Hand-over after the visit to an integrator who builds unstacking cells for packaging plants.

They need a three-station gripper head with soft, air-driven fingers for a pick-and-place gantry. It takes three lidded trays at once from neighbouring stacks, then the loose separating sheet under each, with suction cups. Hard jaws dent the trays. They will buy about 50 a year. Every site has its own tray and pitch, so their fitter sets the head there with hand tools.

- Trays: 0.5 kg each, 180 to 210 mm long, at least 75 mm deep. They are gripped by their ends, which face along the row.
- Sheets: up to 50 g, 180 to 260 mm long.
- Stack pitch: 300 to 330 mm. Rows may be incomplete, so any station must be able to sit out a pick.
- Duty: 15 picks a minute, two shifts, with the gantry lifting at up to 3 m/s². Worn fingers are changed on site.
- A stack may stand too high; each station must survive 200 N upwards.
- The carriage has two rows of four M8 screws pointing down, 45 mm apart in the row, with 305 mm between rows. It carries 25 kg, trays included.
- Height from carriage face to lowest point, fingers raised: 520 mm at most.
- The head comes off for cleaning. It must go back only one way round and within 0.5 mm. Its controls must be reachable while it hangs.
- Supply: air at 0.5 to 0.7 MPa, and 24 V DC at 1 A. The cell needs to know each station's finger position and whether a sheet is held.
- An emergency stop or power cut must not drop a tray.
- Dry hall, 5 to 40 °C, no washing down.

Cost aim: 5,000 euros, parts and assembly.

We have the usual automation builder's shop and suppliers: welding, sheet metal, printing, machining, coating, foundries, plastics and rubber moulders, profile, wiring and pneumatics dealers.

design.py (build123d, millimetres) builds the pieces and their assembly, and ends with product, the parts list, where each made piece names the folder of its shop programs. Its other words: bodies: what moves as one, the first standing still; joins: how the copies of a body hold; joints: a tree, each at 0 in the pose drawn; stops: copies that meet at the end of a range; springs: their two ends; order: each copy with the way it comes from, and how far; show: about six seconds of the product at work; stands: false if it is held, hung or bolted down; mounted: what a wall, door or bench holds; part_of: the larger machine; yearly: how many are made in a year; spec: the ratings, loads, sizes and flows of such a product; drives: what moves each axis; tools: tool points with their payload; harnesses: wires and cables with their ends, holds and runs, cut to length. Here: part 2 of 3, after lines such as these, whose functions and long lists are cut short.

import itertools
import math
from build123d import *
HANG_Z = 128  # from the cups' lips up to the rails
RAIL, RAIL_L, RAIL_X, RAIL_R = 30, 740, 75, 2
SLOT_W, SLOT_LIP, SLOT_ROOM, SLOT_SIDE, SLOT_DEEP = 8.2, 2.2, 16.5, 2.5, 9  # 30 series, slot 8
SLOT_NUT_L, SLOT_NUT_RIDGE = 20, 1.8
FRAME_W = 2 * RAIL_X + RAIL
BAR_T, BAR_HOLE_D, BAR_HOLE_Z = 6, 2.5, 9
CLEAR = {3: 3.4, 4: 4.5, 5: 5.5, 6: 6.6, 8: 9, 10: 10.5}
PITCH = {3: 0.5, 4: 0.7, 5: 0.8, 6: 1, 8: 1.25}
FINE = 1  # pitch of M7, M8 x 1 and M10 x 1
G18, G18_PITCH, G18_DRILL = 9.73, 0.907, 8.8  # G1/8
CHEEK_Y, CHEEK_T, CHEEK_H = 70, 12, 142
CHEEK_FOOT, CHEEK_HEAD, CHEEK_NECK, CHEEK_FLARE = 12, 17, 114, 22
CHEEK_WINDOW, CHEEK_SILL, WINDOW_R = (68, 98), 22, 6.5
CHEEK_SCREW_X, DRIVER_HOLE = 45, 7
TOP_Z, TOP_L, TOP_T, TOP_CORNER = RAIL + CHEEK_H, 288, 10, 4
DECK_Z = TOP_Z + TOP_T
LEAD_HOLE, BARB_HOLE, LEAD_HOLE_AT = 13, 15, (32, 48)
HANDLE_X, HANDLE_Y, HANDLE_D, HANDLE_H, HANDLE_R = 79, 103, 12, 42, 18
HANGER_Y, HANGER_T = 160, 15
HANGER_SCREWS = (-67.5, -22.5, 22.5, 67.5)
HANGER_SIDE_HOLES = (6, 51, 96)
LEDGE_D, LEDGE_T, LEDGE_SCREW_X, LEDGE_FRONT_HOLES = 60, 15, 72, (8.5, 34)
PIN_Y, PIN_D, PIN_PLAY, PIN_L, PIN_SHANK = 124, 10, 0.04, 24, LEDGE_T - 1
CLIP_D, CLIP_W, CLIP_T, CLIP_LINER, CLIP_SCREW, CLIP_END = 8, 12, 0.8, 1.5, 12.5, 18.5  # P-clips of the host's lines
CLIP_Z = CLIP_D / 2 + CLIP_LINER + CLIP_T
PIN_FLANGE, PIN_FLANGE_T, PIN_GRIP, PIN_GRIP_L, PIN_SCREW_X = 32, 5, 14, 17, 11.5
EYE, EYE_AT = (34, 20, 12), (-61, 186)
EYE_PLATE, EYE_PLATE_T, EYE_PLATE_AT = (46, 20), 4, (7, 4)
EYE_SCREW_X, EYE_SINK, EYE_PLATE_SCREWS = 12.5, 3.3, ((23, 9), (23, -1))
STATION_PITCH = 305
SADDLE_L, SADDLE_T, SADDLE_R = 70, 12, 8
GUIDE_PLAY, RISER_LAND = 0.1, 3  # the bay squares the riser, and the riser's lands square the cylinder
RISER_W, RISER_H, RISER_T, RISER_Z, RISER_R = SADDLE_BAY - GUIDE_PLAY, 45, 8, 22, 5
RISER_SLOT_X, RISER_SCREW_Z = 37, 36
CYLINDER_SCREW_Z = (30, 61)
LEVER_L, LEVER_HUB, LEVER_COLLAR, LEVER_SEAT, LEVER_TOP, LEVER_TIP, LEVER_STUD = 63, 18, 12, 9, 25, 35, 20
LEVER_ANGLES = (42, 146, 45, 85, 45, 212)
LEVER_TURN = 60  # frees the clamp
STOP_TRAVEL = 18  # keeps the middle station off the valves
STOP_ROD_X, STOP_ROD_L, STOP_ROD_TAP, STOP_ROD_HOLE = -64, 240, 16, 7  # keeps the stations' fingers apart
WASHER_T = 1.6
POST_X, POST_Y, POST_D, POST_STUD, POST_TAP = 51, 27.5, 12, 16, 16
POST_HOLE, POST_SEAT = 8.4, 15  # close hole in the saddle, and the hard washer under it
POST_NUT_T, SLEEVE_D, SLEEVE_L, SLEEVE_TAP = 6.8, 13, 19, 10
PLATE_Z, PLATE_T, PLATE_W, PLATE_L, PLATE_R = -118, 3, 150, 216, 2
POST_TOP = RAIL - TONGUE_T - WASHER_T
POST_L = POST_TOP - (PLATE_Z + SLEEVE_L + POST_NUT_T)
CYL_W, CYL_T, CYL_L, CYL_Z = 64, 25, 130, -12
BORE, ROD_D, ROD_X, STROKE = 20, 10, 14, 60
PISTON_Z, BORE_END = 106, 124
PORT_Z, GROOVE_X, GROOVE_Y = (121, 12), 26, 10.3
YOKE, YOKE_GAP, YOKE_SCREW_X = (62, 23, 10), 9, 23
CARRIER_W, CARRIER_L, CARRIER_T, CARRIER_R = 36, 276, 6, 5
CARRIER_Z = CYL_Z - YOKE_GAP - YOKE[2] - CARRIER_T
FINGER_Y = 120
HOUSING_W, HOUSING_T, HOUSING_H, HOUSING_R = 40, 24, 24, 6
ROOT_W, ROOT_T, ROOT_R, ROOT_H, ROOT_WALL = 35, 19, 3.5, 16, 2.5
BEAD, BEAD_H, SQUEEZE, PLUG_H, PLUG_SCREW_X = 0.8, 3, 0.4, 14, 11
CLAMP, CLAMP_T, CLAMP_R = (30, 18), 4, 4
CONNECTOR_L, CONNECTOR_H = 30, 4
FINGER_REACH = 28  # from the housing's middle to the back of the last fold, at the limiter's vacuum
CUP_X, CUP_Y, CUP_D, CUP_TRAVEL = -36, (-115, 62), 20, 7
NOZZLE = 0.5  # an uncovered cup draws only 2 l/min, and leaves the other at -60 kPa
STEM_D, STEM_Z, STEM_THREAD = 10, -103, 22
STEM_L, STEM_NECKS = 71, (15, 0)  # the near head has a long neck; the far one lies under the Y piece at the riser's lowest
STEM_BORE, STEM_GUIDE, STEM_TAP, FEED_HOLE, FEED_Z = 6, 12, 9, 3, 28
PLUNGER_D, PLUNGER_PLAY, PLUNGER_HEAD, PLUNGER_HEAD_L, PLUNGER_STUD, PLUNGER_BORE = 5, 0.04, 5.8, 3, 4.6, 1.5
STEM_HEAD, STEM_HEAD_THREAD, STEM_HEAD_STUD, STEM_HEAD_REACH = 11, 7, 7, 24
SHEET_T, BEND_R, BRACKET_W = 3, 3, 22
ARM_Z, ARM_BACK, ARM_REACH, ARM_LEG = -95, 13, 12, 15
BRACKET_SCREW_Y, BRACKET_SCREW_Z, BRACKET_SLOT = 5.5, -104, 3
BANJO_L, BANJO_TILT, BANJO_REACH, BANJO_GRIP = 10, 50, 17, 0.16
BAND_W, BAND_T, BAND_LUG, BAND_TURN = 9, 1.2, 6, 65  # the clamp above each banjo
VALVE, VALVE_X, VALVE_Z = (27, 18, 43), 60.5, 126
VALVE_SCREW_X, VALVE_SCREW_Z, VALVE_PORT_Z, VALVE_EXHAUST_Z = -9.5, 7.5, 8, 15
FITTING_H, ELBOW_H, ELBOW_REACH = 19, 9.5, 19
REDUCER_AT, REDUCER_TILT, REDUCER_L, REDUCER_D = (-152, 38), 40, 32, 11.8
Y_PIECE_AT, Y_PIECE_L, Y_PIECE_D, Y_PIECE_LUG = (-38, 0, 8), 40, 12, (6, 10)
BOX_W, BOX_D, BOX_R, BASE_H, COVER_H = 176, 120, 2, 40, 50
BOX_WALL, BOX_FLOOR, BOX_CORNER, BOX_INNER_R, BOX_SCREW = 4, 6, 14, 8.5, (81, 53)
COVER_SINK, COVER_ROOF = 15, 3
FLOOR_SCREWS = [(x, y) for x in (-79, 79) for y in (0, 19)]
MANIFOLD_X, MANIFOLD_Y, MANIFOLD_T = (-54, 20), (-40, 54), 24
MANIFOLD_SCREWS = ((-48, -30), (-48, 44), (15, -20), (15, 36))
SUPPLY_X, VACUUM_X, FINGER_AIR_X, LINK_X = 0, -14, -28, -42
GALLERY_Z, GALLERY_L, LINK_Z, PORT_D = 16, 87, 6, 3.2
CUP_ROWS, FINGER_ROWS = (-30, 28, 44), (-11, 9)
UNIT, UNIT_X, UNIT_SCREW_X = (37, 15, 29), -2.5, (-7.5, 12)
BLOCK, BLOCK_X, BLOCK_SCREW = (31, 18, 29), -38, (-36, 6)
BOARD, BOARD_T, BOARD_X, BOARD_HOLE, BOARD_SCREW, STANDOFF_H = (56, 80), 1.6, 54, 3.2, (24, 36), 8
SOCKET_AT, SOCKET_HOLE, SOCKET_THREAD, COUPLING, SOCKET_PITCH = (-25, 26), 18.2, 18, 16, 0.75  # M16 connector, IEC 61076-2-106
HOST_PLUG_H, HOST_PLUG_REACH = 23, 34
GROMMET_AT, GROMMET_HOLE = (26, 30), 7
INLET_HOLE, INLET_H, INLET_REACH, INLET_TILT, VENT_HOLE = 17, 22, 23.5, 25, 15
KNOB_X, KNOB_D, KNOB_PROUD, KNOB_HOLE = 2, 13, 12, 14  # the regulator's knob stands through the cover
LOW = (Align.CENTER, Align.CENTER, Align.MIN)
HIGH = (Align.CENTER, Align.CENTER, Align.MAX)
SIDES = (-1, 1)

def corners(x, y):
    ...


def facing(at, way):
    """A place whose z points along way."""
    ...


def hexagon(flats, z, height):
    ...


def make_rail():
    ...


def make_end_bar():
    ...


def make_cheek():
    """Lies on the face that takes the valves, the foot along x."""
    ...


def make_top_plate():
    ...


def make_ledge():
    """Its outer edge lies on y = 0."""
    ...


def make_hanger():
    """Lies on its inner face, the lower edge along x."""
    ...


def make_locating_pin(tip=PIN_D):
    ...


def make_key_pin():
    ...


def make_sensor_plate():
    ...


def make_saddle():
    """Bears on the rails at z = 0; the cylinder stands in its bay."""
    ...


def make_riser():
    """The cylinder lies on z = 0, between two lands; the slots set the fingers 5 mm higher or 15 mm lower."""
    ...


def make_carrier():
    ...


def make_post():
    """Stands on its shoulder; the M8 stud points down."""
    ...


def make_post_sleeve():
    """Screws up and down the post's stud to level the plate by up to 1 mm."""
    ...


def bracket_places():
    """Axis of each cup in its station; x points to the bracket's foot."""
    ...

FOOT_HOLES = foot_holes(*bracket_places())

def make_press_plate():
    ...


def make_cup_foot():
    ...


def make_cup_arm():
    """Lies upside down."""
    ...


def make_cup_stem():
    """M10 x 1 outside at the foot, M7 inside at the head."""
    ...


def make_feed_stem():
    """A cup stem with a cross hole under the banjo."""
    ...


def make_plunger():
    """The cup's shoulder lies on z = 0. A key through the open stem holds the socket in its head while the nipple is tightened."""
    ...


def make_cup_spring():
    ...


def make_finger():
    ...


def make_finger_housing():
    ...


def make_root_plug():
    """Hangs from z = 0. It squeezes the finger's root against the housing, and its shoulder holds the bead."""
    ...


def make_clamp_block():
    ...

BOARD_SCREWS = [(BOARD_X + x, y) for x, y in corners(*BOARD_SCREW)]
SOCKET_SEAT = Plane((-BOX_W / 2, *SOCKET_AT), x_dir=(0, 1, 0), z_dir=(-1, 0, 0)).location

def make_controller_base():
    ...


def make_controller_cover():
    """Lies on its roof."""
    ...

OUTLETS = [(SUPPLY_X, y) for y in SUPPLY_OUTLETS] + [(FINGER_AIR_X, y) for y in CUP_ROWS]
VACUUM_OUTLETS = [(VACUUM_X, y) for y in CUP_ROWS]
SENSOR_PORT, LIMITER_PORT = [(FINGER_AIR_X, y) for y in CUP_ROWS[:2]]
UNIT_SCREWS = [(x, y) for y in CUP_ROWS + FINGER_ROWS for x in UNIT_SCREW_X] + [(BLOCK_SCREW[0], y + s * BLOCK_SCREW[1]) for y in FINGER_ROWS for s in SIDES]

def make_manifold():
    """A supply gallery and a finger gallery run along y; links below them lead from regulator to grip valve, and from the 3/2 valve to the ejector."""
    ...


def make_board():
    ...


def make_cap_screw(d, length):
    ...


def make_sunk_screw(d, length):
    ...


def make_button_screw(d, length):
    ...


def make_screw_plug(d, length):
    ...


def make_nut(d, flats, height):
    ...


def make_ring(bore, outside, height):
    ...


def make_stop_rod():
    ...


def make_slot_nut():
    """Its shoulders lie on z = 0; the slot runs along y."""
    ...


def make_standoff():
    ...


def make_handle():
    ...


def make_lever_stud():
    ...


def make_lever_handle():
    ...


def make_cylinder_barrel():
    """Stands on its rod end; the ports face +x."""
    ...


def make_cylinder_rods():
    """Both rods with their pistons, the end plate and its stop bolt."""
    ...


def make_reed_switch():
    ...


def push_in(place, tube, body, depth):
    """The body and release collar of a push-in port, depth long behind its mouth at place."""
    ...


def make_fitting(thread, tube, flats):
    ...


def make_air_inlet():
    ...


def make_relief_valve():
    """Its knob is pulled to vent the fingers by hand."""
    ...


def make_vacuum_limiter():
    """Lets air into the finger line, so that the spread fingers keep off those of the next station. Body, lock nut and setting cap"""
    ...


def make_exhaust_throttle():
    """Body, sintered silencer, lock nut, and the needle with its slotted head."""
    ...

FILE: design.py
def make_elbow():
    with BuildPart() as elbow:
        add(hexagon(8, 0, 4))
        Cylinder(2.5, 4, align=HIGH)
        with Locations((0, 0, 4)):
            Cylinder(3.8, ELBOW_H, align=LOW)
        with Locations(facing((0, 0, ELBOW_H), (1, 0, 0))):
            Cylinder(3.2, 6, align=LOW)
        push_in(facing((ELBOW_REACH, 0, ELBOW_H), (1, 0, 0)), 4, 10, ELBOW_REACH - 4.5)
        Hole(1.2, ELBOW_H + 1.5)
        with Locations(facing((0, 0, ELBOW_H), (1, 0, 0))):
            Cylinder(1.1, ELBOW_REACH, align=LOW, mode=Mode.SUBTRACT)
    return elbow.part


def make_finger_connector():
    with BuildPart() as connector:
        add(hexagon(13, 0, 3))
        Cylinder(4.5, CONNECTOR_H, align=LOW)
        Cylinder(5, CONNECTOR_L, align=HIGH)
        Hole(3, 13)
        Hole(2)
    return connector.part


def make_y_piece():
    """The single port opens at the origin toward -y; the lug bears toward +x."""
    r = Y_PIECE_D / 2
    with BuildPart() as piece:
        with Locations((0, Y_PIECE_L / 2)):
            Box(Y_PIECE_D - 2, 8, Y_PIECE_D + 6)
        with Locations((r, Y_PIECE_LUG[0], Y_PIECE_LUG[1] - 2)):
            Box(r, 7, 11, align=(Align.MAX, Align.CENTER, Align.CENTER))
        ports = [facing((0, 0, 0), (0, -1, 0))] + [facing((0, Y_PIECE_L, s * r), (0, 1, 0)) for s in SIDES]
        for port in ports:
            push_in(port, 6, Y_PIECE_D - 0.4, Y_PIECE_L / 2 - 2)
        with Locations(*ports):
            Hole(1.8, Y_PIECE_L / 2)
        with Locations((0, Y_PIECE_L / 2)):
            Cylinder(2, Y_PIECE_D + 4, mode=Mode.SUBTRACT)
        with Locations(facing((0, *Y_PIECE_LUG), (1, 0, 0))):
            Hole(CLEAR[3] / 2)
    return piece.part


def reducer_port(end, lane):
    """end 1: the 6 mm inlets, -1: the 4 mm outlets; lane 1: the upper one."""
    return Pos(0, 0, REDUCER_AT[1] - RAIL / 2) * Rot(REDUCER_TILT, 0, 0) * facing((0, end * REDUCER_L / 2, lane * REDUCER_D / 2), (0, end, 0))


def make_reducer():
    """Two reducing unions in one body, on a lug whose hole is the x axis."""
    with BuildPart() as reducer:
        with BuildSketch(Plane.YZ):
            with Locations((0, 6)):
                SlotCenterToCenter(12, 13, rotation=90)
        extrude(amount=REDUCER_D / 2, both=True)
        with Locations(Pos(0, 0, REDUCER_AT[1] - RAIL / 2) * Rot(REDUCER_TILT, 0, 0)):
            Box(REDUCER_D - 4, REDUCER_L - 10, REDUCER_D)
        for lane in SIDES:
            push_in(reducer_port(1, lane), 6, REDUCER_D - 0.4, REDUCER_L / 2)
            push_in(reducer_port(-1, lane), 4, REDUCER_D - 2, REDUCER_L / 2)
            with Locations(reducer_port(1, lane)):
                Hole(1.25, REDUCER_L)
        with Locations(Rot(0, 90, 0)):
            Hole(CLEAR[6] / 2)
    return reducer.part


def make_stem_head(neck=0):
    with BuildPart() as head:
        Box(STEM_HEAD, STEM_HEAD, STEM_HEAD - 1, align=LOW)
        chamfer(head.edges().filter_by(Axis.Z), 1)
        if neck:
            Cylinder(STEM_D / 2, neck, align=HIGH)
        Cylinder(STEM_HEAD_THREAD / 2, neck + STEM_HEAD_STUD, align=HIGH)
        port = facing((STEM_HEAD_REACH, 0, 5), (1, 0, 0))
        push_in(port, 4, 8.6, STEM_HEAD_REACH - 5)
        with Locations((0, 0, -neck / 2)):
            Hole(1.5, STEM_HEAD_STUD + neck / 2)
        with Locations(port):
            Hole(1.2, STEM_HEAD_REACH)
    return head.part


def make_long_stem_head():
    return make_stem_head(STEM_NECKS[0])


BANJO_PORT = Pos(8, 0, 0) * Rot(0, 90 - BANJO_TILT, 0) * Pos(0, 0, BANJO_REACH)


def make_banjo():
    with BuildPart() as banjo:
        Cylinder(7, BANJO_L)
        push_in(BANJO_PORT, 4, 9, BANJO_REACH + 2)
        with Locations(BANJO_PORT):
            Hole(1.2, BANJO_REACH + 1)
        Cylinder((STEM_D - BANJO_GRIP) / 2, 30, mode=Mode.SUBTRACT)
        with Locations(*[(0, 0, s * BANJO_L / 2) for s in SIDES]):
            Cylinder(STEM_D / 2 + 0.1, 2, mode=Mode.SUBTRACT)  # the O-rings lie inside these mouths, clear of the stem's thread
        with Locations(Rot(0, 90, 0)):
            Cylinder(1, 8, align=LOW, mode=Mode.SUBTRACT)
    return banjo.part


def make_band_clamp():
    """Grips the stem and keeps the banjo down on its nut; the screw housing lies toward +x."""
    with BuildPart() as clamp:
        Cylinder(STEM_D / 2 + BAND_T, BAND_W, align=LOW)
        with Locations(((STEM_D + BAND_LUG) / 2 + 0.3, 0)):
            Box(BAND_LUG, BAND_LUG, BAND_W, align=LOW)
            Cylinder(2, BAND_W + 3, align=LOW)
            with Locations((0, 0, BAND_W + 3)):
                Box(0.8, 4, 1, align=HIGH, mode=Mode.SUBTRACT)
        Hole(STEM_D / 2)
    return clamp.part


def make_cup_nipple():
    with BuildPart() as nipple:
        add(hexagon(7, -6, 6))
        Cylinder(2.5, 11, align=HIGH)
        Hole(2, PLUNGER_STUD + 1)
        Hole(1, 10)
        Hole(NOZZLE / 2)
    return nipple.part


def make_cup():
    r = CUP_D / 2
    with BuildPart() as cup:
        with BuildSketch(Plane.XZ):
            with BuildLine():
                Polyline((r - 0.6, -18), (5.5, -11), (2.5, -11), (2.5, -6), (6, -6))
                ThreePointArc((6, -6), (r - 1, -11), (r, -18))
                Line((r, -18), (r - 0.6, -18))
            make_face()
        revolve(axis=Axis.Z)
    return cup.part


VALVE_THREADS = [(-1, k * VALVE_EXHAUST_Z) for k in (-1, 0, 1)] + [(1, s * VALVE_PORT_Z) for s in SIDES]  # side, height


def make_valve_body():
    """The spool stands along z; outlets face +x, supply and exhausts -x."""
    with BuildPart() as valve:
        Box(*VALVE)
        chamfer(valve.edges().filter_by(Axis.Z), 0.8)
        with Locations(*[facing((s * VALVE[0] / 2, 0, z), (s, 0, 0)) for s, z in VALVE_THREADS]):
            Hole(G18 / 2, 8)
        with Locations(*[facing((VALVE_SCREW_X, y, z), (0, y, 0)) for y, z in corners(VALVE[1] / 2, VALVE_SCREW_Z)]):
            CounterBoreHole(CLEAR[3] / 2, 3, 2)
        with Locations(facing((-VALVE_SCREW_X, -VALVE[1] / 2, 0), (0, -1, 0))):
            Hole(CLEAR[3] / 2)
        with Locations(facing((-VALVE_SCREW_X, -VALVE[1] / 2, -16), (0, -1, 0))):  # sunk screw
            Hole(2.75, 1.5)
            Cylinder(2.25, 1.5, align=HIGH)
            Box(0.7, 4.5, 0.8, align=HIGH, mode=Mode.SUBTRACT)
        with Locations(*[(s * VALVE_SCREW_X, 0, VALVE[2] / 2) for s in SIDES]):  # screws of the end cover
            Cylinder(2.5, 2, align=LOW)
    return valve.part


COIL_LEAD = facing((-33, 0, -44), (-1, 0, 0))


def make_valve_coil():
    with BuildPart() as coil:
        with Locations((0, 0, -VALVE[2] / 2)):
            Box(VALVE[0] - 1, VALVE[1] - 0.6, 16, align=HIGH)
            Box(VALVE[0] - 4, VALVE[1] - 1, 45, align=HIGH)
        with Locations((-19, 0, -45)):
            Box(16, 15, 20)
        chamfer(coil.edges().filter_by(Axis.Z).filter_by(lambda e: abs(e.center().Y) > 8 or e.center().X < -26), 0.8)
        with Locations((0, 0, -VALVE[2] / 2 - 45)):
            Cylinder(6, 4, align=HIGH)
        with Locations(COIL_LEAD):
            Cylinder(4, 6, align=HIGH)
    return coil.part


def base_unit(size, x, screws, ports):
    """A block that sits on the manifold, with its screw holes and ports."""
    with BuildPart() as unit:
        with Locations((x, 0)):
            Box(*size, align=LOW)
        chamfer(unit.edges().filter_by(Axis.Z), 1)
        with Locations(*screws):
            Hole(CLEAR[3] / 2)
        with Locations(*[(port, 0) for port in ports]):
            Hole(PORT_D / 2, 8)
    return unit.part


def make_finger_valve():
    body = base_unit(UNIT, UNIT_X, [(x, 0) for x in UNIT_SCREW_X], (SUPPLY_X, VACUUM_X))
    with BuildPart() as valve:
        add(body)
        with Locations((2, 0, UNIT[2])):
            Cylinder(2.5, 2, align=LOW)  # manual override
    return valve.part


def make_cup_ejector():
    body = base_unit(UNIT, UNIT_X, [(x, 0) for x in UNIT_SCREW_X], (SUPPLY_X, VACUUM_X))
    with BuildPart() as ejector:
        add(body)
        with Locations((2, 0, UNIT[2])):
            Box(11, UNIT[1] - 1, 16, align=LOW)  # vacuum switch
        with Locations((-16, 0, UNIT[2])):
            Cylinder(4, 18, align=LOW)  # silencer
    return ejector.part


def make_regulator():
    body = base_unit(UNIT, UNIT_X, [(x, 0) for x in UNIT_SCREW_X], (SUPPLY_X, VACUUM_X))
    roof = BASE_H + COVER_H - BOX_FLOOR - MANIFOLD_T
    with BuildPart() as regulator:
        add(body)
        with Locations((KNOB_X, 0, UNIT[2])):
            Cylinder(KNOB_D / 2, roof + KNOB_PROUD - UNIT[2], align=LOW)
        chamfer(regulator.edges().group_by(Axis.Z)[-1], 1)
        with Locations((KNOB_X, 0, roof + 2)), PolarLocations(KNOB_D / 2, 10, 18):
            Cylinder(0.8, KNOB_PROUD, align=LOW, mode=Mode.SUBTRACT)
    return regulator.part


def make_air_block(boss_d, boss_h):
    """The finger line's grip valve with its manual override, or its ejector with its silencer."""
    body = base_unit(BLOCK, BLOCK_X, [(BLOCK_SCREW[0], s * BLOCK_SCREW[1]) for s in SIDES], (LINK_X, FINGER_AIR_X))
    with BuildPart() as block:
        add(body)
        with Locations((-46, 0, BLOCK[2])):
            Cylinder(boss_d / 2, boss_h, align=LOW)
        chamfer(block.edges().group_by(Axis.Z)[-1], 1)
    return block.part


def make_pressure_sensor():
    with BuildPart() as sensor:
        add(hexagon(10, 0, 6))
        Cylinder(4.8, 26, align=LOW)
        Cylinder(2.5, 4, align=HIGH)
        Hole(1, 4)
    return sensor.part


# ---------------------------------------------------------------- bought electric parts


def make_photo_sensor():
    """Its back lies on z = 0, the lens looks to -y and the M8 socket to -x."""
    with BuildPart() as sensor:
        Box(EYE[0], EYE[2], EYE[1], align=LOW)
        chamfer(sensor.edges(), 0.8)
        with Locations((8, -EYE[2] / 2, EYE[1] / 2)):
            Box(12, 3, 8)
        with Locations(*[(5, s * 2.5, EYE[1]) for s in SIDES]):
            Cylinder(1.8, 2)
        with Locations((-4, 0, EYE[1])):
            Box(9, 8, 1, mode=Mode.SUBTRACT)
        with Locations(facing((-7, -EYE[2] / 2, EYE[1] / 2), (0, -1, 0))):
            Hole(1.6, 2)
        with Locations(facing((-EYE[0] / 2, 0, 7), (-1, 0, 0))):
            Cylinder(4, 9, align=LOW)
        with Locations(*[(s * EYE_SCREW_X, 0, EYE[1]) for s in SIDES]):
            CounterBoreHole(CLEAR[3] / 2, 3, EYE_SINK)
    return sensor.part


def make_sensor_plug_nut():
    with BuildPart() as nut:
        Cylinder(5, 8, align=LOW)
        with PolarLocations(5, 16, 10):
            Cylinder(0.4, 5, align=LOW, mode=Mode.SUBTRACT)
        Hole(4, 6)
    return nut.part


def make_sensor_plug():
    with BuildPart() as plug:
        with Locations((0, 0, 8)):
            Cylinder(4.5, 12, align=LOW)
        with Locations(*[(0, 0, 9 + 3 * k) for k in range(4)]):
            Cylinder(5, 2)
        with Locations((0, 0, 20)):
            Cone(4.5, 3, 10, align=LOW)
    return plug.part


def make_host_socket():
    with BuildPart() as socket:
        Cylinder(10.5, 3, align=LOW)
        Cylinder(SOCKET_THREAD / 2, 12, align=HIGH)
        Cylinder(COUPLING / 2, 10, align=LOW)
        with Locations((0, 0, 10)):
            Hole(6.5, 6)
    return socket.part


HOST_PLUG_PORT = facing((HOST_PLUG_REACH, 0, HOST_PLUG_H), (1, 0, 0))


def make_host_plug():
    with BuildPart() as plug:
        Cylinder(9.5, 12, align=LOW)
        Cylinder(8.5, HOST_PLUG_H + 9, align=LOW)
        fillet(plug.edges().group_by(Axis.Z)[-1], 1.5)
        with Locations(HOST_PLUG_PORT):
            Cone(7, 5.5, HOST_PLUG_REACH, align=HIGH)
        Hole(COUPLING / 2, 6)
    return plug.part


def make_p_clip():
    """The line runs along y, and the screw stands at +x; band and rubber lining are drawn as one"""
    with BuildPart() as clip:
        with BuildSketch(Plane.XZ):
            Rectangle(CLIP_END, 2 * CLIP_T, align=Align.MIN)
            with Locations((0, CLIP_Z)):
                Circle(CLIP_Z)
                Circle(CLIP_D / 2, mode=Mode.SUBTRACT)
        extrude(amount=CLIP_W / 2, both=True)
        fillet(clip.edges().filter_by(Axis.Z).group_by(Axis.X)[-1], 0.4 * CLIP_W)
        with Locations((CLIP_SCREW, 0)):
            Hole(2.65)
    return clip.part


def make_grommet():
    with BuildPart() as grommet:
        Cylinder(GROMMET_HOLE / 2, BOX_WALL)
        with Locations(*[(0, 0, s * (BOX_WALL + 1.5) / 2) for s in SIDES]):
            Cylinder(GROMMET_HOLE / 2 + 1, 1.5)
        Hole(1.75)
    return grommet.part


def make_lead_bush():
    with BuildPart() as bush:
        Cylinder(LEAD_HOLE / 2 + 1.2, 1.5, align=LOW)
        with Locations((0, 0, -BOX_FLOOR - 0.1)):
            Cone(LEAD_HOLE / 2 - 0.2, LEAD_HOLE / 2 + 0.3, 3, align=HIGH)
        Cylinder(LEAD_HOLE / 2 - 0.1, BOX_FLOOR + TOP_T + 1, align=HIGH)
        Hole(LEAD_HOLE / 2 - 1)
    return bush.part


def make_tie_mount():
    with BuildPart() as mount:
        Box(13, 13, 1.2, align=LOW)
        Box(7, 7, 4, align=LOW)
        with Locations((0, 0, 1.2)):
            Box(7, 3.5, 1.5, align=LOW, mode=Mode.SUBTRACT)
            Box(3.5, 7, 1.5, align=LOW, mode=Mode.SUBTRACT)
    return mount.part


def make_slot_mount():
    """A tie mount on two barbed legs, which snap behind the lips of a slot that runs along y."""
    plain, half = make_tie_mount(), SLOT_W / 2
    leg = [(half - 1.1, 0), (half - 1.1, -5), (half - 0.4, -5), (half + 0.4, -SLOT_LIP - 0.1), (half - 0.1, -SLOT_LIP - 0.1), (half - 0.1, 0)]
    with BuildPart() as mount:
        add(plain)
        with BuildSketch(Plane.XZ):
            Polygon(*leg, align=None)
            mirror(about=Plane.YZ)
        extrude(amount=5, both=True)
    return mount.part


# ---------------------------------------------------------------- places

UP, DOWN, FRONT, BACK, LEFT, RIGHT = (0, 0, 1), (0, 0, -1), (0, -1, 0), (0, 1, 0), (-1, 0, 0), (1, 0, 0)
UPRIGHT, FLIP, HALF_TURN = Rot(90, 0, 0), Rot(0, 180, 0), Rot(0, 0, 180)
FRAME = Pos(0, 0, HANG_Z)
ENDS = [FRAME, FRAME * HALF_TURN]  # the near half and the far half
STATIONS = [FRAME * Pos(0, k * STATION_PITCH) for k in (-1, 0, 1)]
SADDLES = [STATIONS[0], STATIONS[1], STATIONS[2] * HALF_TURN]
CYLINDERS = [place * Pos(0, 0, CYL_Z) for place in SADDLES]
PISTONS = [place * Pos(s * ROD_X, 0) for place in CYLINDERS for s in SIDES]
ELBOWS = [place * Plane((CYL_W / 2, 0, z), x_dir=way, z_dir=RIGHT).location for place, lower in zip(CYLINDERS, (BACK, FRONT, BACK)) for z, way in zip(PORT_Z, (DOWN, lower))]
SWITCHES = [place * Pos(GROOVE_X, GROOVE_Y, PISTON_Z + 4 - drop) for place in CYLINDERS for drop in (0, STROKE)]
Y_PIECES = [place * Pos(Y_PIECE_AT) for place in SADDLES]
CLAMPS = [place * Pos(s * RAIL_X, 0, RAIL) for place in STATIONS for s in SIDES]
LEVERS = [place * Pos(0, 0, SADDLE_T + WASHER_T) * Rot(0, 0, angle) for place, angle in zip(CLAMPS, LEVER_ANGLES)]
POSTS = [place * Pos(x, y) for place in STATIONS for x, y in corners(POST_X, POST_Y)]
FINGERS = [place * turn * Pos(0, -FINGER_Y, CARRIER_Z) for place in STATIONS for turn in (Pos(), HALF_TURN)]
CUPS = [place * bracket for place in STATIONS for bracket in bracket_places()]
FED, UNFED = (1, 2, 4), (0, 3, 5)  # the stems with and without a banjo
STEMS = [place * Pos(CUP_X, y, STEM_Z) * HALF_TURN for place in STATIONS for y in CUP_Y]
STEM_HEADS = [place * Pos(0, 0, STEM_L + neck) * Rot(0, 0, turn) for place, neck, turn in zip(STEMS, STEM_NECKS * 3, (-90, 90) * 3)]
BANJOS = [STEMS[k] * Pos(0, 0, FEED_Z) for k in FED]
INWARD = STATION_PITCH - 2 * (FINGER_Y + FINGER_REACH)
STOP_RODS = [place * Pos(STOP_ROD_X, SADDLE_L / 2, RAIL + SADDLE_T / 2) * Rot(-90, 0, 0) for place in STATIONS[:2]]
FEET = [end * Pos(s * RAIL_X, -CHEEK_Y, RAIL) for end in ENDS for s in SIDES]
STOP = FRAME * Pos(RAIL_X, -STOP_TRAVEL - SLOT_NUT_L, RAIL)
CHEEK_FACES = [s * CHEEK_Y + CHEEK_T / 2 for s in SIDES]
VALVES = [FRAME * Pos(VALVE_X, CHEEK_FACES[0] + k * VALVE[1], VALVE_Z) for k in (0.5, 1.5)]
VALVES += [FRAME * Pos(-VALVE_X, CHEEK_FACES[1] + VALVE[1] / 2, VALVE_Z) * HALF_TURN]
REDUCER_SEATS = [end * Pos(RAIL_X - RAIL / 2, REDUCER_AT[0], RAIL / 2) for end in ENDS]
REDUCERS = [REDUCER_SEATS[end] * Pos(-k * REDUCER_D, 0) for end, k in ((0, 0.5), (0, 1.5), (1, 0.5))]
BOX = FRAME * Pos(0, 0, DECK_Z)
FLOOR = BOX * Pos(0, 0, BOX_FLOOR)
UNITS = FLOOR * Pos(0, 0, MANIFOLD_T)
SOCKET = BOX * SOCKET_SEAT
HOST_PLUG = SOCKET * Pos(0, 0, 4)
INLET = FLOOR * Plane((SUPPLY_X, MANIFOLD_Y[1], GALLERY_Z), x_dir=LEFT, z_dir=BACK).location * Rot(0, 0, -INLET_TILT)
CLIPS = [FRAME * Plane((-FRAME_W / 2, HANGER_Y - HANGER_T / 2, TOP_Z + z), x_dir=way, z_dir=LEFT).location * Pos(-CLIP_SCREW, 0)
         for z, way in zip(HANGER_SIDE_HOLES, (DOWN, UP))]
GROMMET = BOX * Pos(GROMMET_AT[0], (BOX_WALL - BOX_D) / 2, GROMMET_AT[1]) * UPRIGHT
EYE_SEAT = FRAME * Pos(EYE_AT[0], -HANGER_Y, EYE_AT[1]) * UPRIGHT
EYE_PLUG = EYE_SEAT * facing((-EYE[0] / 2 - 3, 0, EYE_PLATE_T + 7), LEFT)
TIE_MOUNTS = ([place * Pos(-10, CYL_T / 2, 46) * Rot(-90, 0, 0) for place in SADDLES]
              + [end * Pos(x, -CHEEK_Y - CHEEK_T / 2, 44) * UPRIGHT for end, x in zip(ENDS, (6, -12))]
              + [BOX * Pos(-30, -124) * Rot(0, 0, 90), BOX * Pos(-15, BOX_WALL - BOX_D / 2, 22) * Rot(-90, 0, 0),
                 FRAME * Plane((-CHEEK_WINDOW[0] / 2, -CHEEK_Y, 85), x_dir=(0, 0.8, 0.6), z_dir=RIGHT).location,
                 FRAME * Pos(-34, -CHEEK_Y - CHEEK_T / 2, 44) * UPRIGHT * Rot(0, 0, 60), UNITS * Pos(-45, -31) * Rot(0, 0, -35)])
SLOT_MOUNT = FRAME * Pos(-RAIL_X, -HANGER_Y - EYE_PLATE_T - EYE[1] / 2) * FLIP  # under the rail, beside the stack sensor's beam
VALVE_INLETS = [valve * facing((-VALVE[0] / 2, 0, 0), LEFT) for valve in VALVES]
VALVE_EXHAUSTS = [valve * facing((-VALVE[0] / 2, 0, s * VALVE_EXHAUST_Z), LEFT) for valve in VALVES for s in SIDES]
VALVE_PORTS = [valve * facing((VALVE[0] / 2, 0, s * VALVE_PORT_Z), RIGHT) for valve in VALVES for s in SIDES]

if __name__ == "__main__":
    rail, end_bar, cheek, ledge, hanger = make_rail(), make_end_bar(), make_cheek(), make_ledge(), make_hanger()
    saddle, riser, carrier, post, sleeve, plate = make_saddle(), make_riser(), make_carrier(), make_post(), make_post_sleeve(), make_press_plate()
    foot, arm, cup_stem, feed_stem, plunger, spring = make_cup_foot(), make_cup_arm(), make_cup_stem(), make_feed_stem(), make_plunger(), make_cup_spring()
    finger, housing, root_plug, clamp_block, connector = make_finger(), make_finger_housing(), make_root_plug(), make_clamp_block(), make_finger_connector()
    barrel, rods, switch, elbow, y_piece = make_cylinder_barrel(), make_cylinder_rods(), make_reed_switch(), make_elbow(), make_y_piece()
    rod_bush, piston_seal, magnet = make_ring(ROD_D, ROD_D + 4, PISTON_Z - STROKE), make_ring(BORE - 5, BORE + 0.7, 3), make_ring(BORE - 5, BORE - 0.5, 3)
    lever_stud, lever_handle, slot_nut, handle = make_lever_stud(), make_lever_handle(), make_slot_nut(), make_handle()
    stem_head, long_stem_head, banjo, nipple, cup = make_stem_head(), make_long_stem_head(), make_banjo(), make_cup_nipple(), make_cup()
    valve, coil, reducer, cup_ejector = make_valve_body(), make_valve_coil(), make_reducer(), make_cup_ejector()
    valve_fitting, outlet_fitting, vacuum_fitting = make_fitting(G18, 6, 13), make_fitting(5, 6, 11), make_fitting(5, 4, 10)
    post_nut, stem_nut, long_nut = make_nut(8, 13, POST_NUT_T), make_nut(10, 12, 5), make_nut(10, 12, 12)
    washer, small_washer, spring_washer = make_ring(6.4, 12, WASHER_T), make_ring(5.3, 10, 1), make_ring(8.1, 12.7, 2)
    stop_rod, seat_washer = make_stop_rod(), make_ring(POST_HOLE, POST_SEAT, WASHER_T)
    band_clamp, needle, p_clip = make_band_clamp(), make_exhaust_throttle(), make_p_clip()
    standoff, tie_mount, link_plug = make_standoff(), make_tie_mount(), make_screw_plug(5, 5)
    cap = {size: make_cap_screw(*size) for size in ((8, 25), (8, 30), (6, 16), (6, 20), (6, 30), (5, 10), (5, 16), (5, 20), (5, 25), (5, 45),
                                                    (4, 10), (4, 14), (3, 6), (3, 12), (3, 20), (3, 22), (3, 35), (3, 40))}
    sunk = {size: make_sunk_screw(*size) for size in ((4, 10), (4, 12), (3, 6), (3, 16))}
    button = {size: make_button_screw(*size) for size in ((4, 12), (3, 6))}

    assembly = Compound(children=[
        *[FRAME * Pos(s * RAIL_X, 0, RAIL / 2) * rail for s in SIDES],  # Rail
        *[p * Pos(0, -RAIL_L / 2, RAIL / 2) * UPRIGHT * end_bar for p in ENDS],  # End bar
        *[p * Pos(s * RAIL_X, -RAIL_L / 2 - BAR_T, RAIL / 2) * UPRIGHT * spring_washer for p in ENDS for s in SIDES],  # End washer
        *[p * Pos(s * RAIL_X, -RAIL_L / 2 - BAR_T - 2, RAIL / 2) * UPRIGHT * cap[8, 25] for p in ENDS for s in SIDES],  # End screw
        *[FRAME * Pos(0, y, RAIL) * UPRIGHT * cheek for y in CHEEK_FACES],  # Cheek
        *[p * Pos(0, 0, -SLOT_LIP) * slot_nut for p in FEET],  # Cheek nut
        *[p * Pos(0, 0, CHEEK_FOOT) * washer for p in FEET],  # Cheek washer
        *[p * Pos(0, 0, CHEEK_FOOT + WASHER_T) * cap[6, 20] for p in FEET],  # Cheek screw
        FRAME * Pos(0, 0, TOP_Z) * make_top_plate(),  # Top plate-1
        *[BOX * Pos(x, y, -6) * cap[6, 16] for x, y in corners(CHEEK_SCREW_X, CHEEK_Y)],  # Top screw
        *[BOX * Pos(0, s * HANDLE_Y) * handle for s in SIDES],  # Bow handle
        *[FRAME * Pos(x, y, TOP_Z + 6) * FLIP * cap[6, 16] for x, y in corners(HANDLE_X, HANDLE_Y)],  # Handle screw
        *[p * Pos(0, HANGER_T - HANGER_Y, TOP_Z) * UPRIGHT * hanger for p in ENDS],  # Hanger
        *[p * Pos(0, -HANGER_Y, TOP_Z - LEDGE_T) * ledge for p in ENDS],  # Ledge
        *[p * Pos(x, HANGER_T / 2 - HANGER_Y, TOP_Z - LEDGE_T + 7) * FLIP * cap[6, 20] for p in ENDS for x in HANGER_SCREWS],  # Hanger screw
        *[BOX * Pos(x, y) * spring_washer for x, y in corners(LEDGE_SCREW_X, PIN_Y)],  # Ledge washer
        *[BOX * Pos(x, y, 2) * cap[8, 25] for x, y in corners(LEDGE_SCREW_X, PIN_Y)],  # Ledge screw
        FRAME * Pos(0, -PIN_Y, TOP_Z - LEDGE_T) * make_locating_pin(),  # Locating pin-1
        FRAME * Pos(0, PIN_Y, TOP_Z - LEDGE_T) * make_key_pin(),  # Key pin-1
        *[p * p_clip for p in CLIPS],  # P-clip
        *[p * Pos(CLIP_SCREW, 0, 2 * CLIP_T) * cap[5, 10] for p in CLIPS],  # Clip screw
        *[FRAME * Pos(x, y, TOP_Z - LEDGE_T - PIN_FLANGE_T) * FLIP * button[4, 12] for x, y in corners(PIN_SCREW_X, PIN_Y)],  # Flange screw
        EYE_SEAT * make_sensor_plate(),  # Sensor plate-1
        *[EYE_SEAT * Pos(x, y, EYE_PLATE_T) * cap[4, 10] for x, y in EYE_PLATE_SCREWS],  # Sensor plate screw
        EYE_SEAT * Pos(0, 0, EYE_PLATE_T) * make_photo_sensor(),  # Photo sensor-1
        *[EYE_SEAT * Pos(s * EYE_SCREW_X, 0, EYE_PLATE_T + EYE[1] - EYE_SINK) * cap[3, 20] for s in SIDES],  # Sensor screw
        EYE_PLUG * make_sensor_plug(),  # Sensor plug-1
        EYE_PLUG * make_sensor_plug_nut(),  # Sensor plug nut-1

        *[p * Pos(0, 0, RAIL) * saddle for p in SADDLES],  # Saddle
        *[p * Pos(0, 0, -SLOT_LIP) * slot_nut for p in CLAMPS],  # Clamp nut
        STOP * Pos(0, 0, -SLOT_LIP) * slot_nut,  # Stop nut-1
        STOP * Pos(0, 0, 8 - SLOT_DEEP) * make_screw_plug(6, 8),  # Stop screw-1
        *[p * Pos(0, 0, STATION_PITCH - SADDLE_L - INWARD) * stop_rod for p in STOP_RODS],  # Stop rod
        *[p * Pos(0, 0, SADDLE_T) * washer for p in CLAMPS],  # Lever washer
        *[p * lever_stud for p in LEVERS],  # Lever stud
        *[p * lever_handle for p in LEVERS],  # Lever handle
        *[p * Pos(0, -CYL_T / 2, RISER_Z) * UPRIGHT * riser for p in SADDLES],  # Riser
        *[p * facing((s * RISER_SLOT_X, RISER_LAND - CYL_T / 2, RISER_SCREW_Z), BACK) * small_washer for p in SADDLES for s in SIDES],  # Riser washer
        *[p * facing((s * RISER_SLOT_X, RISER_LAND + 1 - CYL_T / 2, RISER_SCREW_Z), BACK) * cap[5, 20] for p in SADDLES for s in SIDES],  # Riser screw
        *[p * barrel for p in CYLINDERS],  # Cylinder barrel
        *[p * rods for p in CYLINDERS],  # Cylinder rods
        *[p * rod_bush for p in PISTONS],  # Rod bush
        *[p * Pos(0, 0, PISTON_Z + 2) * magnet for p in PISTONS],  # Piston magnet
        *[p * Pos(0, 0, PISTON_Z + 7) * piston_seal for p in PISTONS],  # Piston seal
        *[p * facing((0, CYL_T / 2 - 7.5, z), BACK) * cap[5, 25] for p in SADDLES for z in CYLINDER_SCREW_Z],  # Cylinder screw
        *[p * elbow for p in ELBOWS],  # Cylinder elbow
        *[p * switch for p in SWITCHES],  # Reed switch
        *[p * y_piece for p in Y_PIECES],  # Y piece
        *[p * facing((0, *Y_PIECE_LUG), LEFT) * cap[3, 12] for p in Y_PIECES],  # Y screw
        *[p * Pos(0, 0, CARRIER_Z) * carrier for p in STATIONS],  # Carrier
        *[p * Pos(s * YOKE_SCREW_X, 0, CARRIER_Z) * FLIP * cap[5, 16] for p in STATIONS for s in SIDES],  # Carrier screw
        *[p * housing for p in FINGERS],  # Finger housing
        *[p * finger for p in FINGERS],  # Finger
        *[p * Pos(0, 0, ROOT_H - HOUSING_H) * root_plug for p in FINGERS],  # Root plug
        *[p * Pos(s * PLUG_SCREW_X, 0) * sunk[3, 16] for p in FINGERS for s in SIDES],  # Root screw
        *[p * Pos(0, 0, CARRIER_T) * clamp_block for p in FINGERS],  # Clamp block
        *[p * Pos(0, 0, CARRIER_T + CLAMP_T) * connector for p in FINGERS],  # Finger connector

        *[p * Pos(0, 0, POST_TOP - POST_L) * Rot(0, 0, -30) * post for p in POSTS],  # Post
        *[p * Pos(0, 0, POST_TOP) * seat_washer for p in POSTS],  # Seat washer
        *[p * Pos(0, 0, RAIL + SADDLE_T) * spring_washer for p in POSTS],  # Post washer
        *[p * Pos(0, 0, RAIL + SADDLE_T + 2) * cap[8, 30] for p in POSTS],  # Post screw
        *[p * Pos(0, 0, PLATE_Z + SLEEVE_L) * post_nut for p in POSTS],  # Post nut
        *[p * Pos(0, 0, PLATE_Z) * sleeve for p in POSTS],  # Post sleeve
        *[p * Pos(0, 0, PLATE_Z - PLATE_T) * plate for p in STATIONS],  # Press plate
        *[p * Pos(0, 0, PLATE_Z - PLATE_T) * FLIP * sunk[4, 10] for p in POSTS],  # Plate screw
        *[p * Pos(ARM_REACH, 0, PLATE_Z) * foot for p in CUPS],  # Cup foot
        *[p * Pos(x, y, PLATE_Z - PLATE_T) * FLIP * sunk[3, 6] for p in STATIONS for x, y in FOOT_HOLES],  # Foot screw
        *[p * Pos(ARM_REACH, 0, ARM_Z + SHEET_T) * FLIP * arm for p in CUPS],  # Cup arm
        *[p * facing((ARM_REACH + SHEET_T, s * BRACKET_SCREW_Y, BRACKET_SCREW_Z), RIGHT) * button[3, 6] for p in CUPS for s in SIDES],  # Arm screw

        *[STEMS[k] * cup_stem for k in UNFED],  # Cup stem
        *[STEMS[k] * feed_stem for k in FED],  # Feed stem
        *[p * banjo for p in BANJOS],  # Banjo
        *[p * Pos(0, 0, BANJO_L / 2) * Rot(0, 0, BAND_TURN) * band_clamp for p in BANJOS],  # Band clamp
        *[p * long_stem_head for p in STEM_HEADS[::2]],  # Long stem head
        *[p * stem_head for p in STEM_HEADS[1::2]],  # Stem head
        *[p * Pos(0, 0, ARM_Z + SHEET_T) * long_nut for p in CUPS],  # Long nut
        *[p * Pos(0, 0, ARM_Z) * FLIP * stem_nut for p in CUPS],  # Stem nut
        *[p * Pos(0, 0, STEM_GUIDE + PLUNGER_HEAD_L) * spring for p in STEMS],  # Cup spring
        *[p * Pos(0, 0, -CUP_TRAVEL) * plunger for p in STEMS],  # Plunger
        *[p * Pos(0, 0, -CUP_TRAVEL) * nipple for p in STEMS],  # Cup nipple
        *[p * Pos(0, 0, -CUP_TRAVEL) * cup for p in STEMS],  # Suction cup

        *[p * valve for p in VALVES],  # Valve body
        *[p * coil for p in VALVES],  # Valve coil
        *[p * valve_fitting for p in VALVE_PORTS],  # Valve fitting
        *[p * valve_fitting for p in VALVE_INLETS],  # Check fitting
        *[p * needle for p in VALVE_EXHAUSTS],  # Exhaust throttle
        *[VALVES[1] * facing((VALVE_SCREW_X, VALVE[1] / 2 - 2, s * VALVE_SCREW_Z), BACK) * cap[3, 40] for s in SIDES],  # Valve pair screw
        *[VALVES[2] * facing((VALVE_SCREW_X, 2 - VALVE[1] / 2, s * VALVE_SCREW_Z), FRONT) * cap[3, 22] for s in SIDES],  # Valve screw
        *[p * reducer for p in REDUCERS],  # Twin reducer
        *[p * Pos(SLOT_LIP, 0) * Rot(0, -90, 0) * slot_nut for p in REDUCER_SEATS],  # Reducer nut
        REDUCER_SEATS[0] * facing((-2 * REDUCER_D, 0, 0), LEFT) * cap[6, 30],  # Reducer pair screw-1
        REDUCER_SEATS[1] * facing((-REDUCER_D, 0, 0), LEFT) * cap[6, 20],  # Reducer screw-1
        *[p * tie_mount for p in TIE_MOUNTS],  # Tie mount
        SLOT_MOUNT * make_slot_mount(),  # Slot mount-1

        BOX * make_controller_base(),  # Controller base-1
        *[FLOOR * Pos(x, y) * cap[4, 14] for x, y in FLOOR_SCREWS],  # Floor screw
        BOX * Pos(0, 0, BASE_H + COVER_H) * FLIP * make_controller_cover(),  # Controller cover-1
        *[BOX * Pos(x, y, BASE_H + COVER_H - COVER_SINK) * cap[5, 45] for x, y in corners(*BOX_SCREW)],  # Cover screw
        FLOOR * make_manifold(),  # Manifold-1
        *[BOX * Pos(x, y) * FLIP * sunk[4, 12] for x, y in MANIFOLD_SCREWS],  # Manifold screw
        INLET * make_air_inlet(),  # Air inlet-1
        FLOOR * facing((FINGER_AIR_X, MANIFOLD_Y[1], GALLERY_Z), BACK) * make_relief_valve(),  # Relief valve-1
        *[FLOOR * facing((MANIFOLD_X[0], y, LINK_Z), LEFT) * link_plug for y in FINGER_ROWS],  # Link plug
        *[FLOOR * Pos(x, y) * FLIP * outlet_fitting for x, y in OUTLETS],  # Outlet fitting
        *[FLOOR * Pos(x, y) * FLIP * vacuum_fitting for x, y in VACUUM_OUTLETS],  # Vacuum fitting
        *[UNITS * Pos(0, y) * cup_ejector for y in CUP_ROWS],  # Cup ejector
        UNITS * Pos(0, FINGER_ROWS[0]) * make_regulator(),  # Regulator-1
        UNITS * Pos(0, FINGER_ROWS[0]) * make_air_block(5, 2),  # Grip valve-1
        UNITS * Pos(0, FINGER_ROWS[1]) * make_finger_valve(),  # Finger valve-1
        UNITS * Pos(0, FINGER_ROWS[1]) * make_air_block(9, 24),  # Finger ejector-1
        *[UNITS * Pos(x, y, UNIT[2]) * cap[3, 35] for x, y in UNIT_SCREWS],  # Unit screw
        UNITS * Pos(*SENSOR_PORT) * make_pressure_sensor(),  # Pressure sensor-1
        UNITS * Pos(*LIMITER_PORT) * make_vacuum_limiter(),  # Vacuum limiter-1
        *[FLOOR * Pos(x, y) * standoff for x, y in BOARD_SCREWS],  # Standoff
        FLOOR * Pos(BOARD_X, 0, STANDOFF_H) * make_board(),  # Board-1
        *[FLOOR * Pos(x, y, STANDOFF_H + BOARD_T) * cap[3, 6] for x, y in BOARD_SCREWS],  # Board screw
        SOCKET * make_host_socket(),  # Host socket-1
        SOCKET * Pos(0, 0, -BOX_WALL - 4) * make_nut(SOCKET_THREAD, 21, 4),  # Socket nut-1
        HOST_PLUG * make_host_plug(),  # Host plug-1
        GROMMET * make_grommet(),  # Grommet-1
        FLOOR * Pos(*LEAD_HOLE_AT) * make_lead_bush(),  # Lead bush-1
    ])


# ---------------------------------------------------------------- product


def point(place, x=0, y=0, z=0):
    return [round(v, 2) for v in (place * Pos(x, y, z)).position]


def way(place, x=0, y=0, z=1):
    return [round(v, 4) for v in (place * Pos(x, y, z)).position - place.position]


def some(name, count, lot=0):
    """The lot-th set of count copies."""
    return [f"{name}-{lot * count + k + 1}" for k in range(count)]


def thread(male, d, start, end, pitch=None):
    """Between two points, or two heights on the z axis."""
    start, end = [list(p) if isinstance(p, tuple) else [0, 0, p] for p in (start, end)]
    return {"male": male, "d": d, "pitch": pitch or PITCH[d], "from": start, "to": end}


def made(name, material, finish, **more):
    return {name: {"folder": name.lower().replace(" ", "_"), "material": material, "finish": finish, **more}}


def bought(name, sold_as, material, finish, grams, *threads):
    return {name: {"bought": sold_as, "material": material, "finish": finish, "grams": grams, **({"threads": list(threads)} if threads else {})}}


def put(copies, side=UP, travel=40):
    return {"put": [copies] if isinstance(copies, str) else copies, "from": list(side), "travel": travel}


def group(name, first, *steps):
    return {"group": name, "steps": [{"put": [first] if isinstance(first, str) else first}, *steps]}


ALUMINIUM, STAINLESS, TURNED = "aluminium 6061-T6", "stainless steel 304", "stainless steel 303"
ANODISED, BRIGHT, BLUE = "anodised aluminium", "polished stainless steel", "#1c1f8f anodised aluminium"
CYLINDER = "twin-rod air cylinder 2 x 20 bore, 60 stroke, double-acting, magnetic piston, 314 N at 5 bar"
LEVER = "adjustable clamping lever M6 x 20, lever 63 mm, orange"
CUP = "vacuum suction cup 20 mm, deep, silicone, M4 female with 0.5 mm flow restrictor, 11 N"
SOLENOID_VALVE = "pneumatic solenoid valve 5/2, G1/8, 24 V DC 2.5 W, latching (bistable), set and reset winding in one coil, continuous duty, with lead"
HOST_SOCKET = "circular connector M16, 24 pins, panel, with leads, 60 V, 1 A"
SENSOR_PLUG = "moulded cable plug M8, 4 pins, straight"
STANDARD = {
    "End screw": "ISO4762 M8x25", "Post screw": "ISO4762 M8x30", "Ledge screw": "ISO4762 M8x25", "Post nut": "ISO4032 M8",
    "Cheek screw": "ISO4762 M6x20", "Hanger screw": "ISO4762 M6x20", "Top screw": "ISO4762 M6x16", "Handle screw": "ISO4762 M6x16",
    "Reducer screw": "ISO4762 M6x20", "Reducer pair screw": "ISO4762 M6x30", "Cheek washer": "ISO7089 M6", "Lever washer": "ISO7089 M6",
    "Riser screw": "ISO4762 M5x20", "Cylinder screw": "ISO4762 M5x25", "Carrier screw": "ISO4762 M5x16", "Cover screw": "ISO4762 M5x45",
    "Riser washer": "ISO7089 M5", "Sensor plate screw": "ISO4762 M4x10", "Floor screw": "ISO4762 M4x14", "Flange screw": "ISO7380 M4x12",
    "Plate screw": "ISO10642 M4x10", "Manifold screw": "ISO10642 M4x12", "Root screw": "ISO10642 M3x16", "Foot screw": "ISO10642 M3x6",
    "Arm screw": "ISO7380 M3x6", "Sensor screw": "ISO4762 M3x20", "Y screw": "ISO4762 M3x12", "Valve pair screw": "ISO4762 M3x40",
    "Valve screw": "ISO4762 M3x22", "Unit screw": "ISO4762 M3x35", "Board screw": "ISO4762 M3x6", "Stop screw": "ISO4026 M6x8",
    "Stop rod": f"ROD M6x{STOP_ROD_L}", "Clip screw": "ISO4762 M5x10",
}
LUG_Z = Y_PIECE_AT[2] + Y_PIECE_LUG[1] - CYL_Z

PIECES = {
    **made("Rail", "aluminium 6063-T6", ANODISED),
    **{name: made(name, ALUMINIUM, ANODISED)[name] for name in ("End bar", "Cheek", "Top plate", "Hanger", "Ledge", "Saddle", "Riser", "Carrier", "Root plug", "Manifold")},
    **made("Controller base", ALUMINIUM, BLUE),
    **made("Controller cover", ALUMINIUM, BLUE),
    **made("Finger housing", ALUMINIUM, "#17191d anodised aluminium"),
    **made("Finger", "silicone", "#1a1c96 rubber"),
    **made("Clamp block", "mild steel S235", "blackened steel"),
    **made("Locating pin", TURNED, BRIGHT),
    **made("Key pin", TURNED, BRIGHT),
    **made("Post", TURNED, BRIGHT, threads=[thread(True, 8, 0, -POST_STUD)]),
    **made("Post sleeve", TURNED, BRIGHT, threads=[thread(False, 8, SLEEVE_L, SLEEVE_L - SLEEVE_TAP), thread(False, 4, 0, SLEEVE_L - SLEEVE_TAP - 2)]),
    **made("Plunger", TURNED, BRIGHT),
    **{name: made(name, STAINLESS, BRIGHT)[name] for name in ("Press plate", "Cup foot", "Cup arm", "Sensor plate", "Cup spring")},
    **made("Cup stem", "brass C360", "nickel"),
    **made("Feed stem", "brass C360", "nickel"),
    **made("Board", "FR4", "green"),
    **{name: {"bought": size, "finish": "stainless steel"} for name, size in STANDARD.items()},
    **{name: bought(name, "spring lock washer M8, DIN 7980, square section, 8.1 x 12.7 x 2", "spring steel", "stainless steel", 1.2)[name] for name in ("End washer", "Post washer", "Ledge washer")},
    **bought("Seat washer", "washer M8, ISO 7092, 300 HV, 8.4 x 15 x 1.6", "stainless steel", "stainless steel", 1.5),
    **{name: bought(name, "T-slot nut for 30 series profile, slot 8, M6, slide-in, steel", "mild steel", "zinc steel", 10, thread(False, 6, SLOT_NUT_RIDGE, -4.5))[name]
       for name in ("Cheek nut", "Clamp nut", "Reducer nut", "Stop nut")},
    **bought("Bow handle", "bow handle 12 x 158, M6, polished aluminium", "aluminium", "chrome", 66, *[thread(False, 6, (s * HANDLE_X, 0, 0), (s * HANDLE_X, 0, 15)) for s in SIDES]),
    **bought("Lever stud", LEVER, "mild steel", "blackened steel", 19, thread(True, 6, 0, -LEVER_STUD)),
    **bought("Lever handle", LEVER, "zinc", "#e2461e paint", 45),
    **bought("Cylinder barrel", CYLINDER, "aluminium", ANODISED, 340, *[thread(False, 5, (CYL_W / 2, 0, z), (CYL_W / 2 - 6, 0, z)) for z in PORT_Z],
             thread(False, 3, (-CYL_W / 2, Y_PIECE_LUG[0], LUG_Z), (8 - CYL_W / 2, Y_PIECE_LUG[0], LUG_Z))),
    **bought("Cylinder rods", CYLINDER, "stainless steel", "stainless steel", 200,
             *[thread(False, 5, (s * YOKE_SCREW_X, 0, -YOKE_GAP - YOKE[2]), (s * YOKE_SCREW_X, 0, -YOKE_GAP)) for s in SIDES]),
    **bought("Rod bush", CYLINDER, "bronze", "bronze", 22),
    **bought("Piston magnet", CYLINDER, "ferrite", "dark grey plastic", 1.5),
    **bought("Piston seal", CYLINDER, "rubber NBR", "black rubber", 0.5),
    **bought("Cylinder elbow", "push-in elbow M5, 4 mm tube, compact, 10 bar", "pbt", "light grey plastic", 5, thread(True, 5, 0, -4)),
    **bought("Reed switch", "reed switch for 4 mm round slot, 24 V 50 mA, with clamp screw and lead", "pbt", "black plastic", 3),
    **bought("Y piece", "push-in Y union, 6 mm tube, with lug, 10 bar", "pbt", "light grey plastic", 9),
    **bought("Finger connector", "push-in hollow screw M10 x 1 x 30, 6 mm tube, sealed thread", "brass", "nickel", 10, thread(True, 10, 0, -CONNECTOR_L, FINE)),
    **bought("Stem head", "push-in block elbow M7 with sealing ring, 4 mm tube", "brass", "nickel", 12, thread(True, STEM_HEAD_THREAD, 0, -STEM_HEAD_STUD, FINE)),
    **bought("Long stem head", "push-in long block elbow M7 with sealing ring, 4 mm tube", "brass", "nickel", 21,
             thread(True, STEM_HEAD_THREAD, -STEM_NECKS[0], -STEM_NECKS[0] - STEM_HEAD_STUD, FINE)),
    **bought("Banjo", "push-in banjo ring 10 mm with two O-rings, 4 mm tube", "pbt", "light grey plastic", 4),
    **bought("Band clamp", "mini screw clip 9 to 11 mm, band 9 wide, stainless", "stainless steel", "stainless steel", 4),
    **bought("Long nut", "long nut M10 x 1 x 12, 12 across flats", "brass", "nickel", 5, thread(False, 10, 0, 12, FINE)),
    **bought("Stem nut", "panel nut M10 x 1 x 5, 12 across flats", "brass", "nickel", 2, thread(False, 10, 0, 5, FINE)),
    **bought("Cup nipple", CUP, "brass", "nickel", 2, thread(False, 4, 0, -PLUNGER_STUD - 1)),
    **bought("Suction cup", CUP, "silicone", "#e6c01e plastic", 1.3),
    **bought("Valve body", SOLENOID_VALVE, "aluminium", "light grey paint", 65,
             *[thread(False, G18, (s * VALVE[0] / 2, 0, z), (s * (VALVE[0] / 2 - 8), 0, z), G18_PITCH) for s, z in VALVE_THREADS]),
    **bought("Valve coil", SOLENOID_VALVE, "pbt", "black plastic", 55),
    **bought("Valve fitting", "push-in pneumatic fitting G1/8, 6 mm tube, straight, 10 bar", "brass", "nickel", 11, thread(True, G18, 0, -6, G18_PITCH)),
    **bought("Check fitting", "push-in non-return valve G1/8, 6 mm tube, flow from tube to thread, 10 bar", "brass", "nickel", 12, thread(True, G18, 0, -6, G18_PITCH)),
    **bought("Exhaust throttle", "exhaust flow control G1/8, needle with lock nut, sintered silencer", "brass", "nickel", 12, thread(True, G18, 0, -6, G18_PITCH)),
    **bought("Air inlet", "push-in long elbow G1/8, 8 mm tube, 10 bar", "brass", "nickel", 22, thread(True, G18, 0, -6, G18_PITCH)),
    **bought("Outlet fitting", "push-in pneumatic fitting M5, 6 mm tube, straight, inner hexagon, 10 bar", "brass", "nickel", 6, thread(True, 5, 0, -4)),
    **bought("Vacuum fitting", "push-in pneumatic fitting M5, 4 mm tube, straight, inner hexagon, 10 bar", "brass", "nickel", 5, thread(True, 5, 0, -4)),
    **bought("Twin reducer", "twin push-in reducing union, 6 to 4 mm tube, with lug, 10 bar", "pbt", "#b8b6a8 plastic", 18),
    **bought("Relief valve", "relief valve G1/8, opens at 1.2 bar, with pull knob", "brass", "nickel", 12, thread(True, G18, 0, -6, G18_PITCH)),
    **bought("Vacuum limiter", "vacuum relief valve M5, adjustable, set to -20 kPa, tight under pressure, with sealing ring", "brass", "nickel", 9, thread(True, 5, 0, -4)),
    **bought("Link plug", "sealing screw plug M5, hexagon socket", "brass", "nickel", 0.6, thread(True, 5, 0, -5)),
    **bought("Cup ejector", "vacuum ejector 6 l/min, -88 kPa, normally open, release valve 24 V 1 W, check valve, switch at -50 kPa, base-mounted with gasket",
             "pbt", "light grey plastic", 50),
    **bought("Finger valve", "solenoid valve 3/2, 15 mm, 24 V DC 1 W, base-mounted with gasket", "pbt", "black plastic", 36),
    **bought("Grip valve", "solenoid valve 2/2, direct-acting, closed at rest, tight both ways, 24 V DC 1 W, base-mounted with gasket", "pbt", "black plastic", 36),
    **bought("Regulator", "miniature air regulator 0 to 100 kPa, relieving, with locking knob, base-mounted with gasket", "aluminium", "dark grey plastic", 45),
    **bought("Finger ejector", "vacuum ejector -60 kPa with air-piloted shut-off, base-mounted with gasket", "aluminium", ANODISED, 40),
    **bought("Pressure sensor", "pressure sensor -100 to 100 kPa, M5, 24 V, 1 to 5 V out, with lead", "stainless steel", "stainless steel", 10, thread(True, 5, 0, -4)),
    **bought("Photo sensor", "photoelectric distance switch 400 mm, 2 mm spot, 24 V PNP, M8 socket", "pbt", "#33507f plastic", 18,
             thread(True, 8, (-EYE[0] / 2, 0, 7), (-EYE[0] / 2 - 9, 0, 7), FINE)),
    **bought("Sensor plug", SENSOR_PLUG, "pvc", "black plastic", 4),
    **bought("Sensor plug nut", SENSOR_PLUG, "brass", "nickel", 2, thread(False, 8, 0, 6, FINE)),
    **bought("Host socket", HOST_SOCKET, "brass", "nickel", 21, thread(True, SOCKET_THREAD, 0, -12, SOCKET_PITCH), thread(True, COUPLING, 3, 10, SOCKET_PITCH)),
    **bought("Socket nut", "lock nut M18 x 0.75, 21 across flats", "brass", "nickel", 3, thread(False, SOCKET_THREAD, 0, 4, SOCKET_PITCH)),
    **bought("Host plug", "moulded cable plug M16, 24 pins, angled", "pvc", "black plastic", 28, thread(False, COUPLING, 0, 6, SOCKET_PITCH)),
    **bought("P-clip", "rubber-lined steel P-clip for 8 mm, band 12 wide, M5", "mild steel", "zinc steel", 5.8),
    **bought("Standoff", "male-female hexagon standoff M3 x 8 + 5, brass", "brass", "nickel", 1.6, thread(True, 3, 0, -5), thread(False, 3, STANDOFF_H, STANDOFF_H - 6)),
    **bought("Grommet", "rubber strain-relief grommet for 3.5 mm cable and a 7 mm hole", "rubber", "black rubber", 0.3),
    **bought("Lead bush", "nylon snap-in cable bushing 11 x 13 x 17", "PA6", "black plastic", 0.9),
    **bought("Tie mount", "self-adhesive cable tie mount 13 x 13", "PA6", "white plastic", 0.4),
    **bought("Slot mount", "snap-in cable tie mount for slot 8", "PA6", "black plastic", 0.6),
}

STEM_NAMES = [f"Feed stem-{FED.index(k) + 1}" if k in FED else f"Cup stem-{UNFED.index(k) + 1}" for k in range(6)]
HEAD_NAMES = [f"{name}-{k + 1}" for k in range(3) for name in ("Long stem head", "Stem head")]
OUTWARD = RAIL_L / 2 - STATION_PITCH - SADDLE_L / 2
MIDDLE = CHEEK_Y - CHEEK_T / 2 - SADDLE_L / 2
SETTINGS = ([-OUTWARD, INWARD], [-STOP_TRAVEL, MIDDLE], [-INWARD, OUTWARD])
# The middle station has its whole range once the outer ones are drawn out.
FREED = [{f"clamp {m}": LEVER_TURN for m in (2 * k + 1, 2 * k + 2)} for k in range(3)]
FREED[0] = {"lever index": -LEVER_TURN, **FREED[0]}
FREED[1] = {**FREED[0], **FREED[1], **FREED[2], "setting 1": -OUTWARD, "setting 3": OUTWARD}
bodies, joints, joins, springs, drives = {"frame": []}, [], [], [], []
stops = [{"joint": "setting 1", "at": -OUTWARD, "between": ["Saddle-1", "End bar-1"]}, {"joint": "setting 1", "at": INWARD, "between": ["Stop rod-1", "Saddle-2"]},
         {"joint": "setting 2", "at": MIDDLE, "between": ["Saddle-2", "Cheek-2"]}, {"joint": "setting 2", "at": -STOP_TRAVEL, "between": ["Clamp nut-4", "Stop nut-1"]},
         {"joint": "setting 3", "at": OUTWARD, "between": ["Saddle-3", "End bar-2"]}, {"joint": "setting 3", "at": -INWARD, "between": ["Saddle-3", "Stop rod-2"]}]
station_steps = [[], [], []]
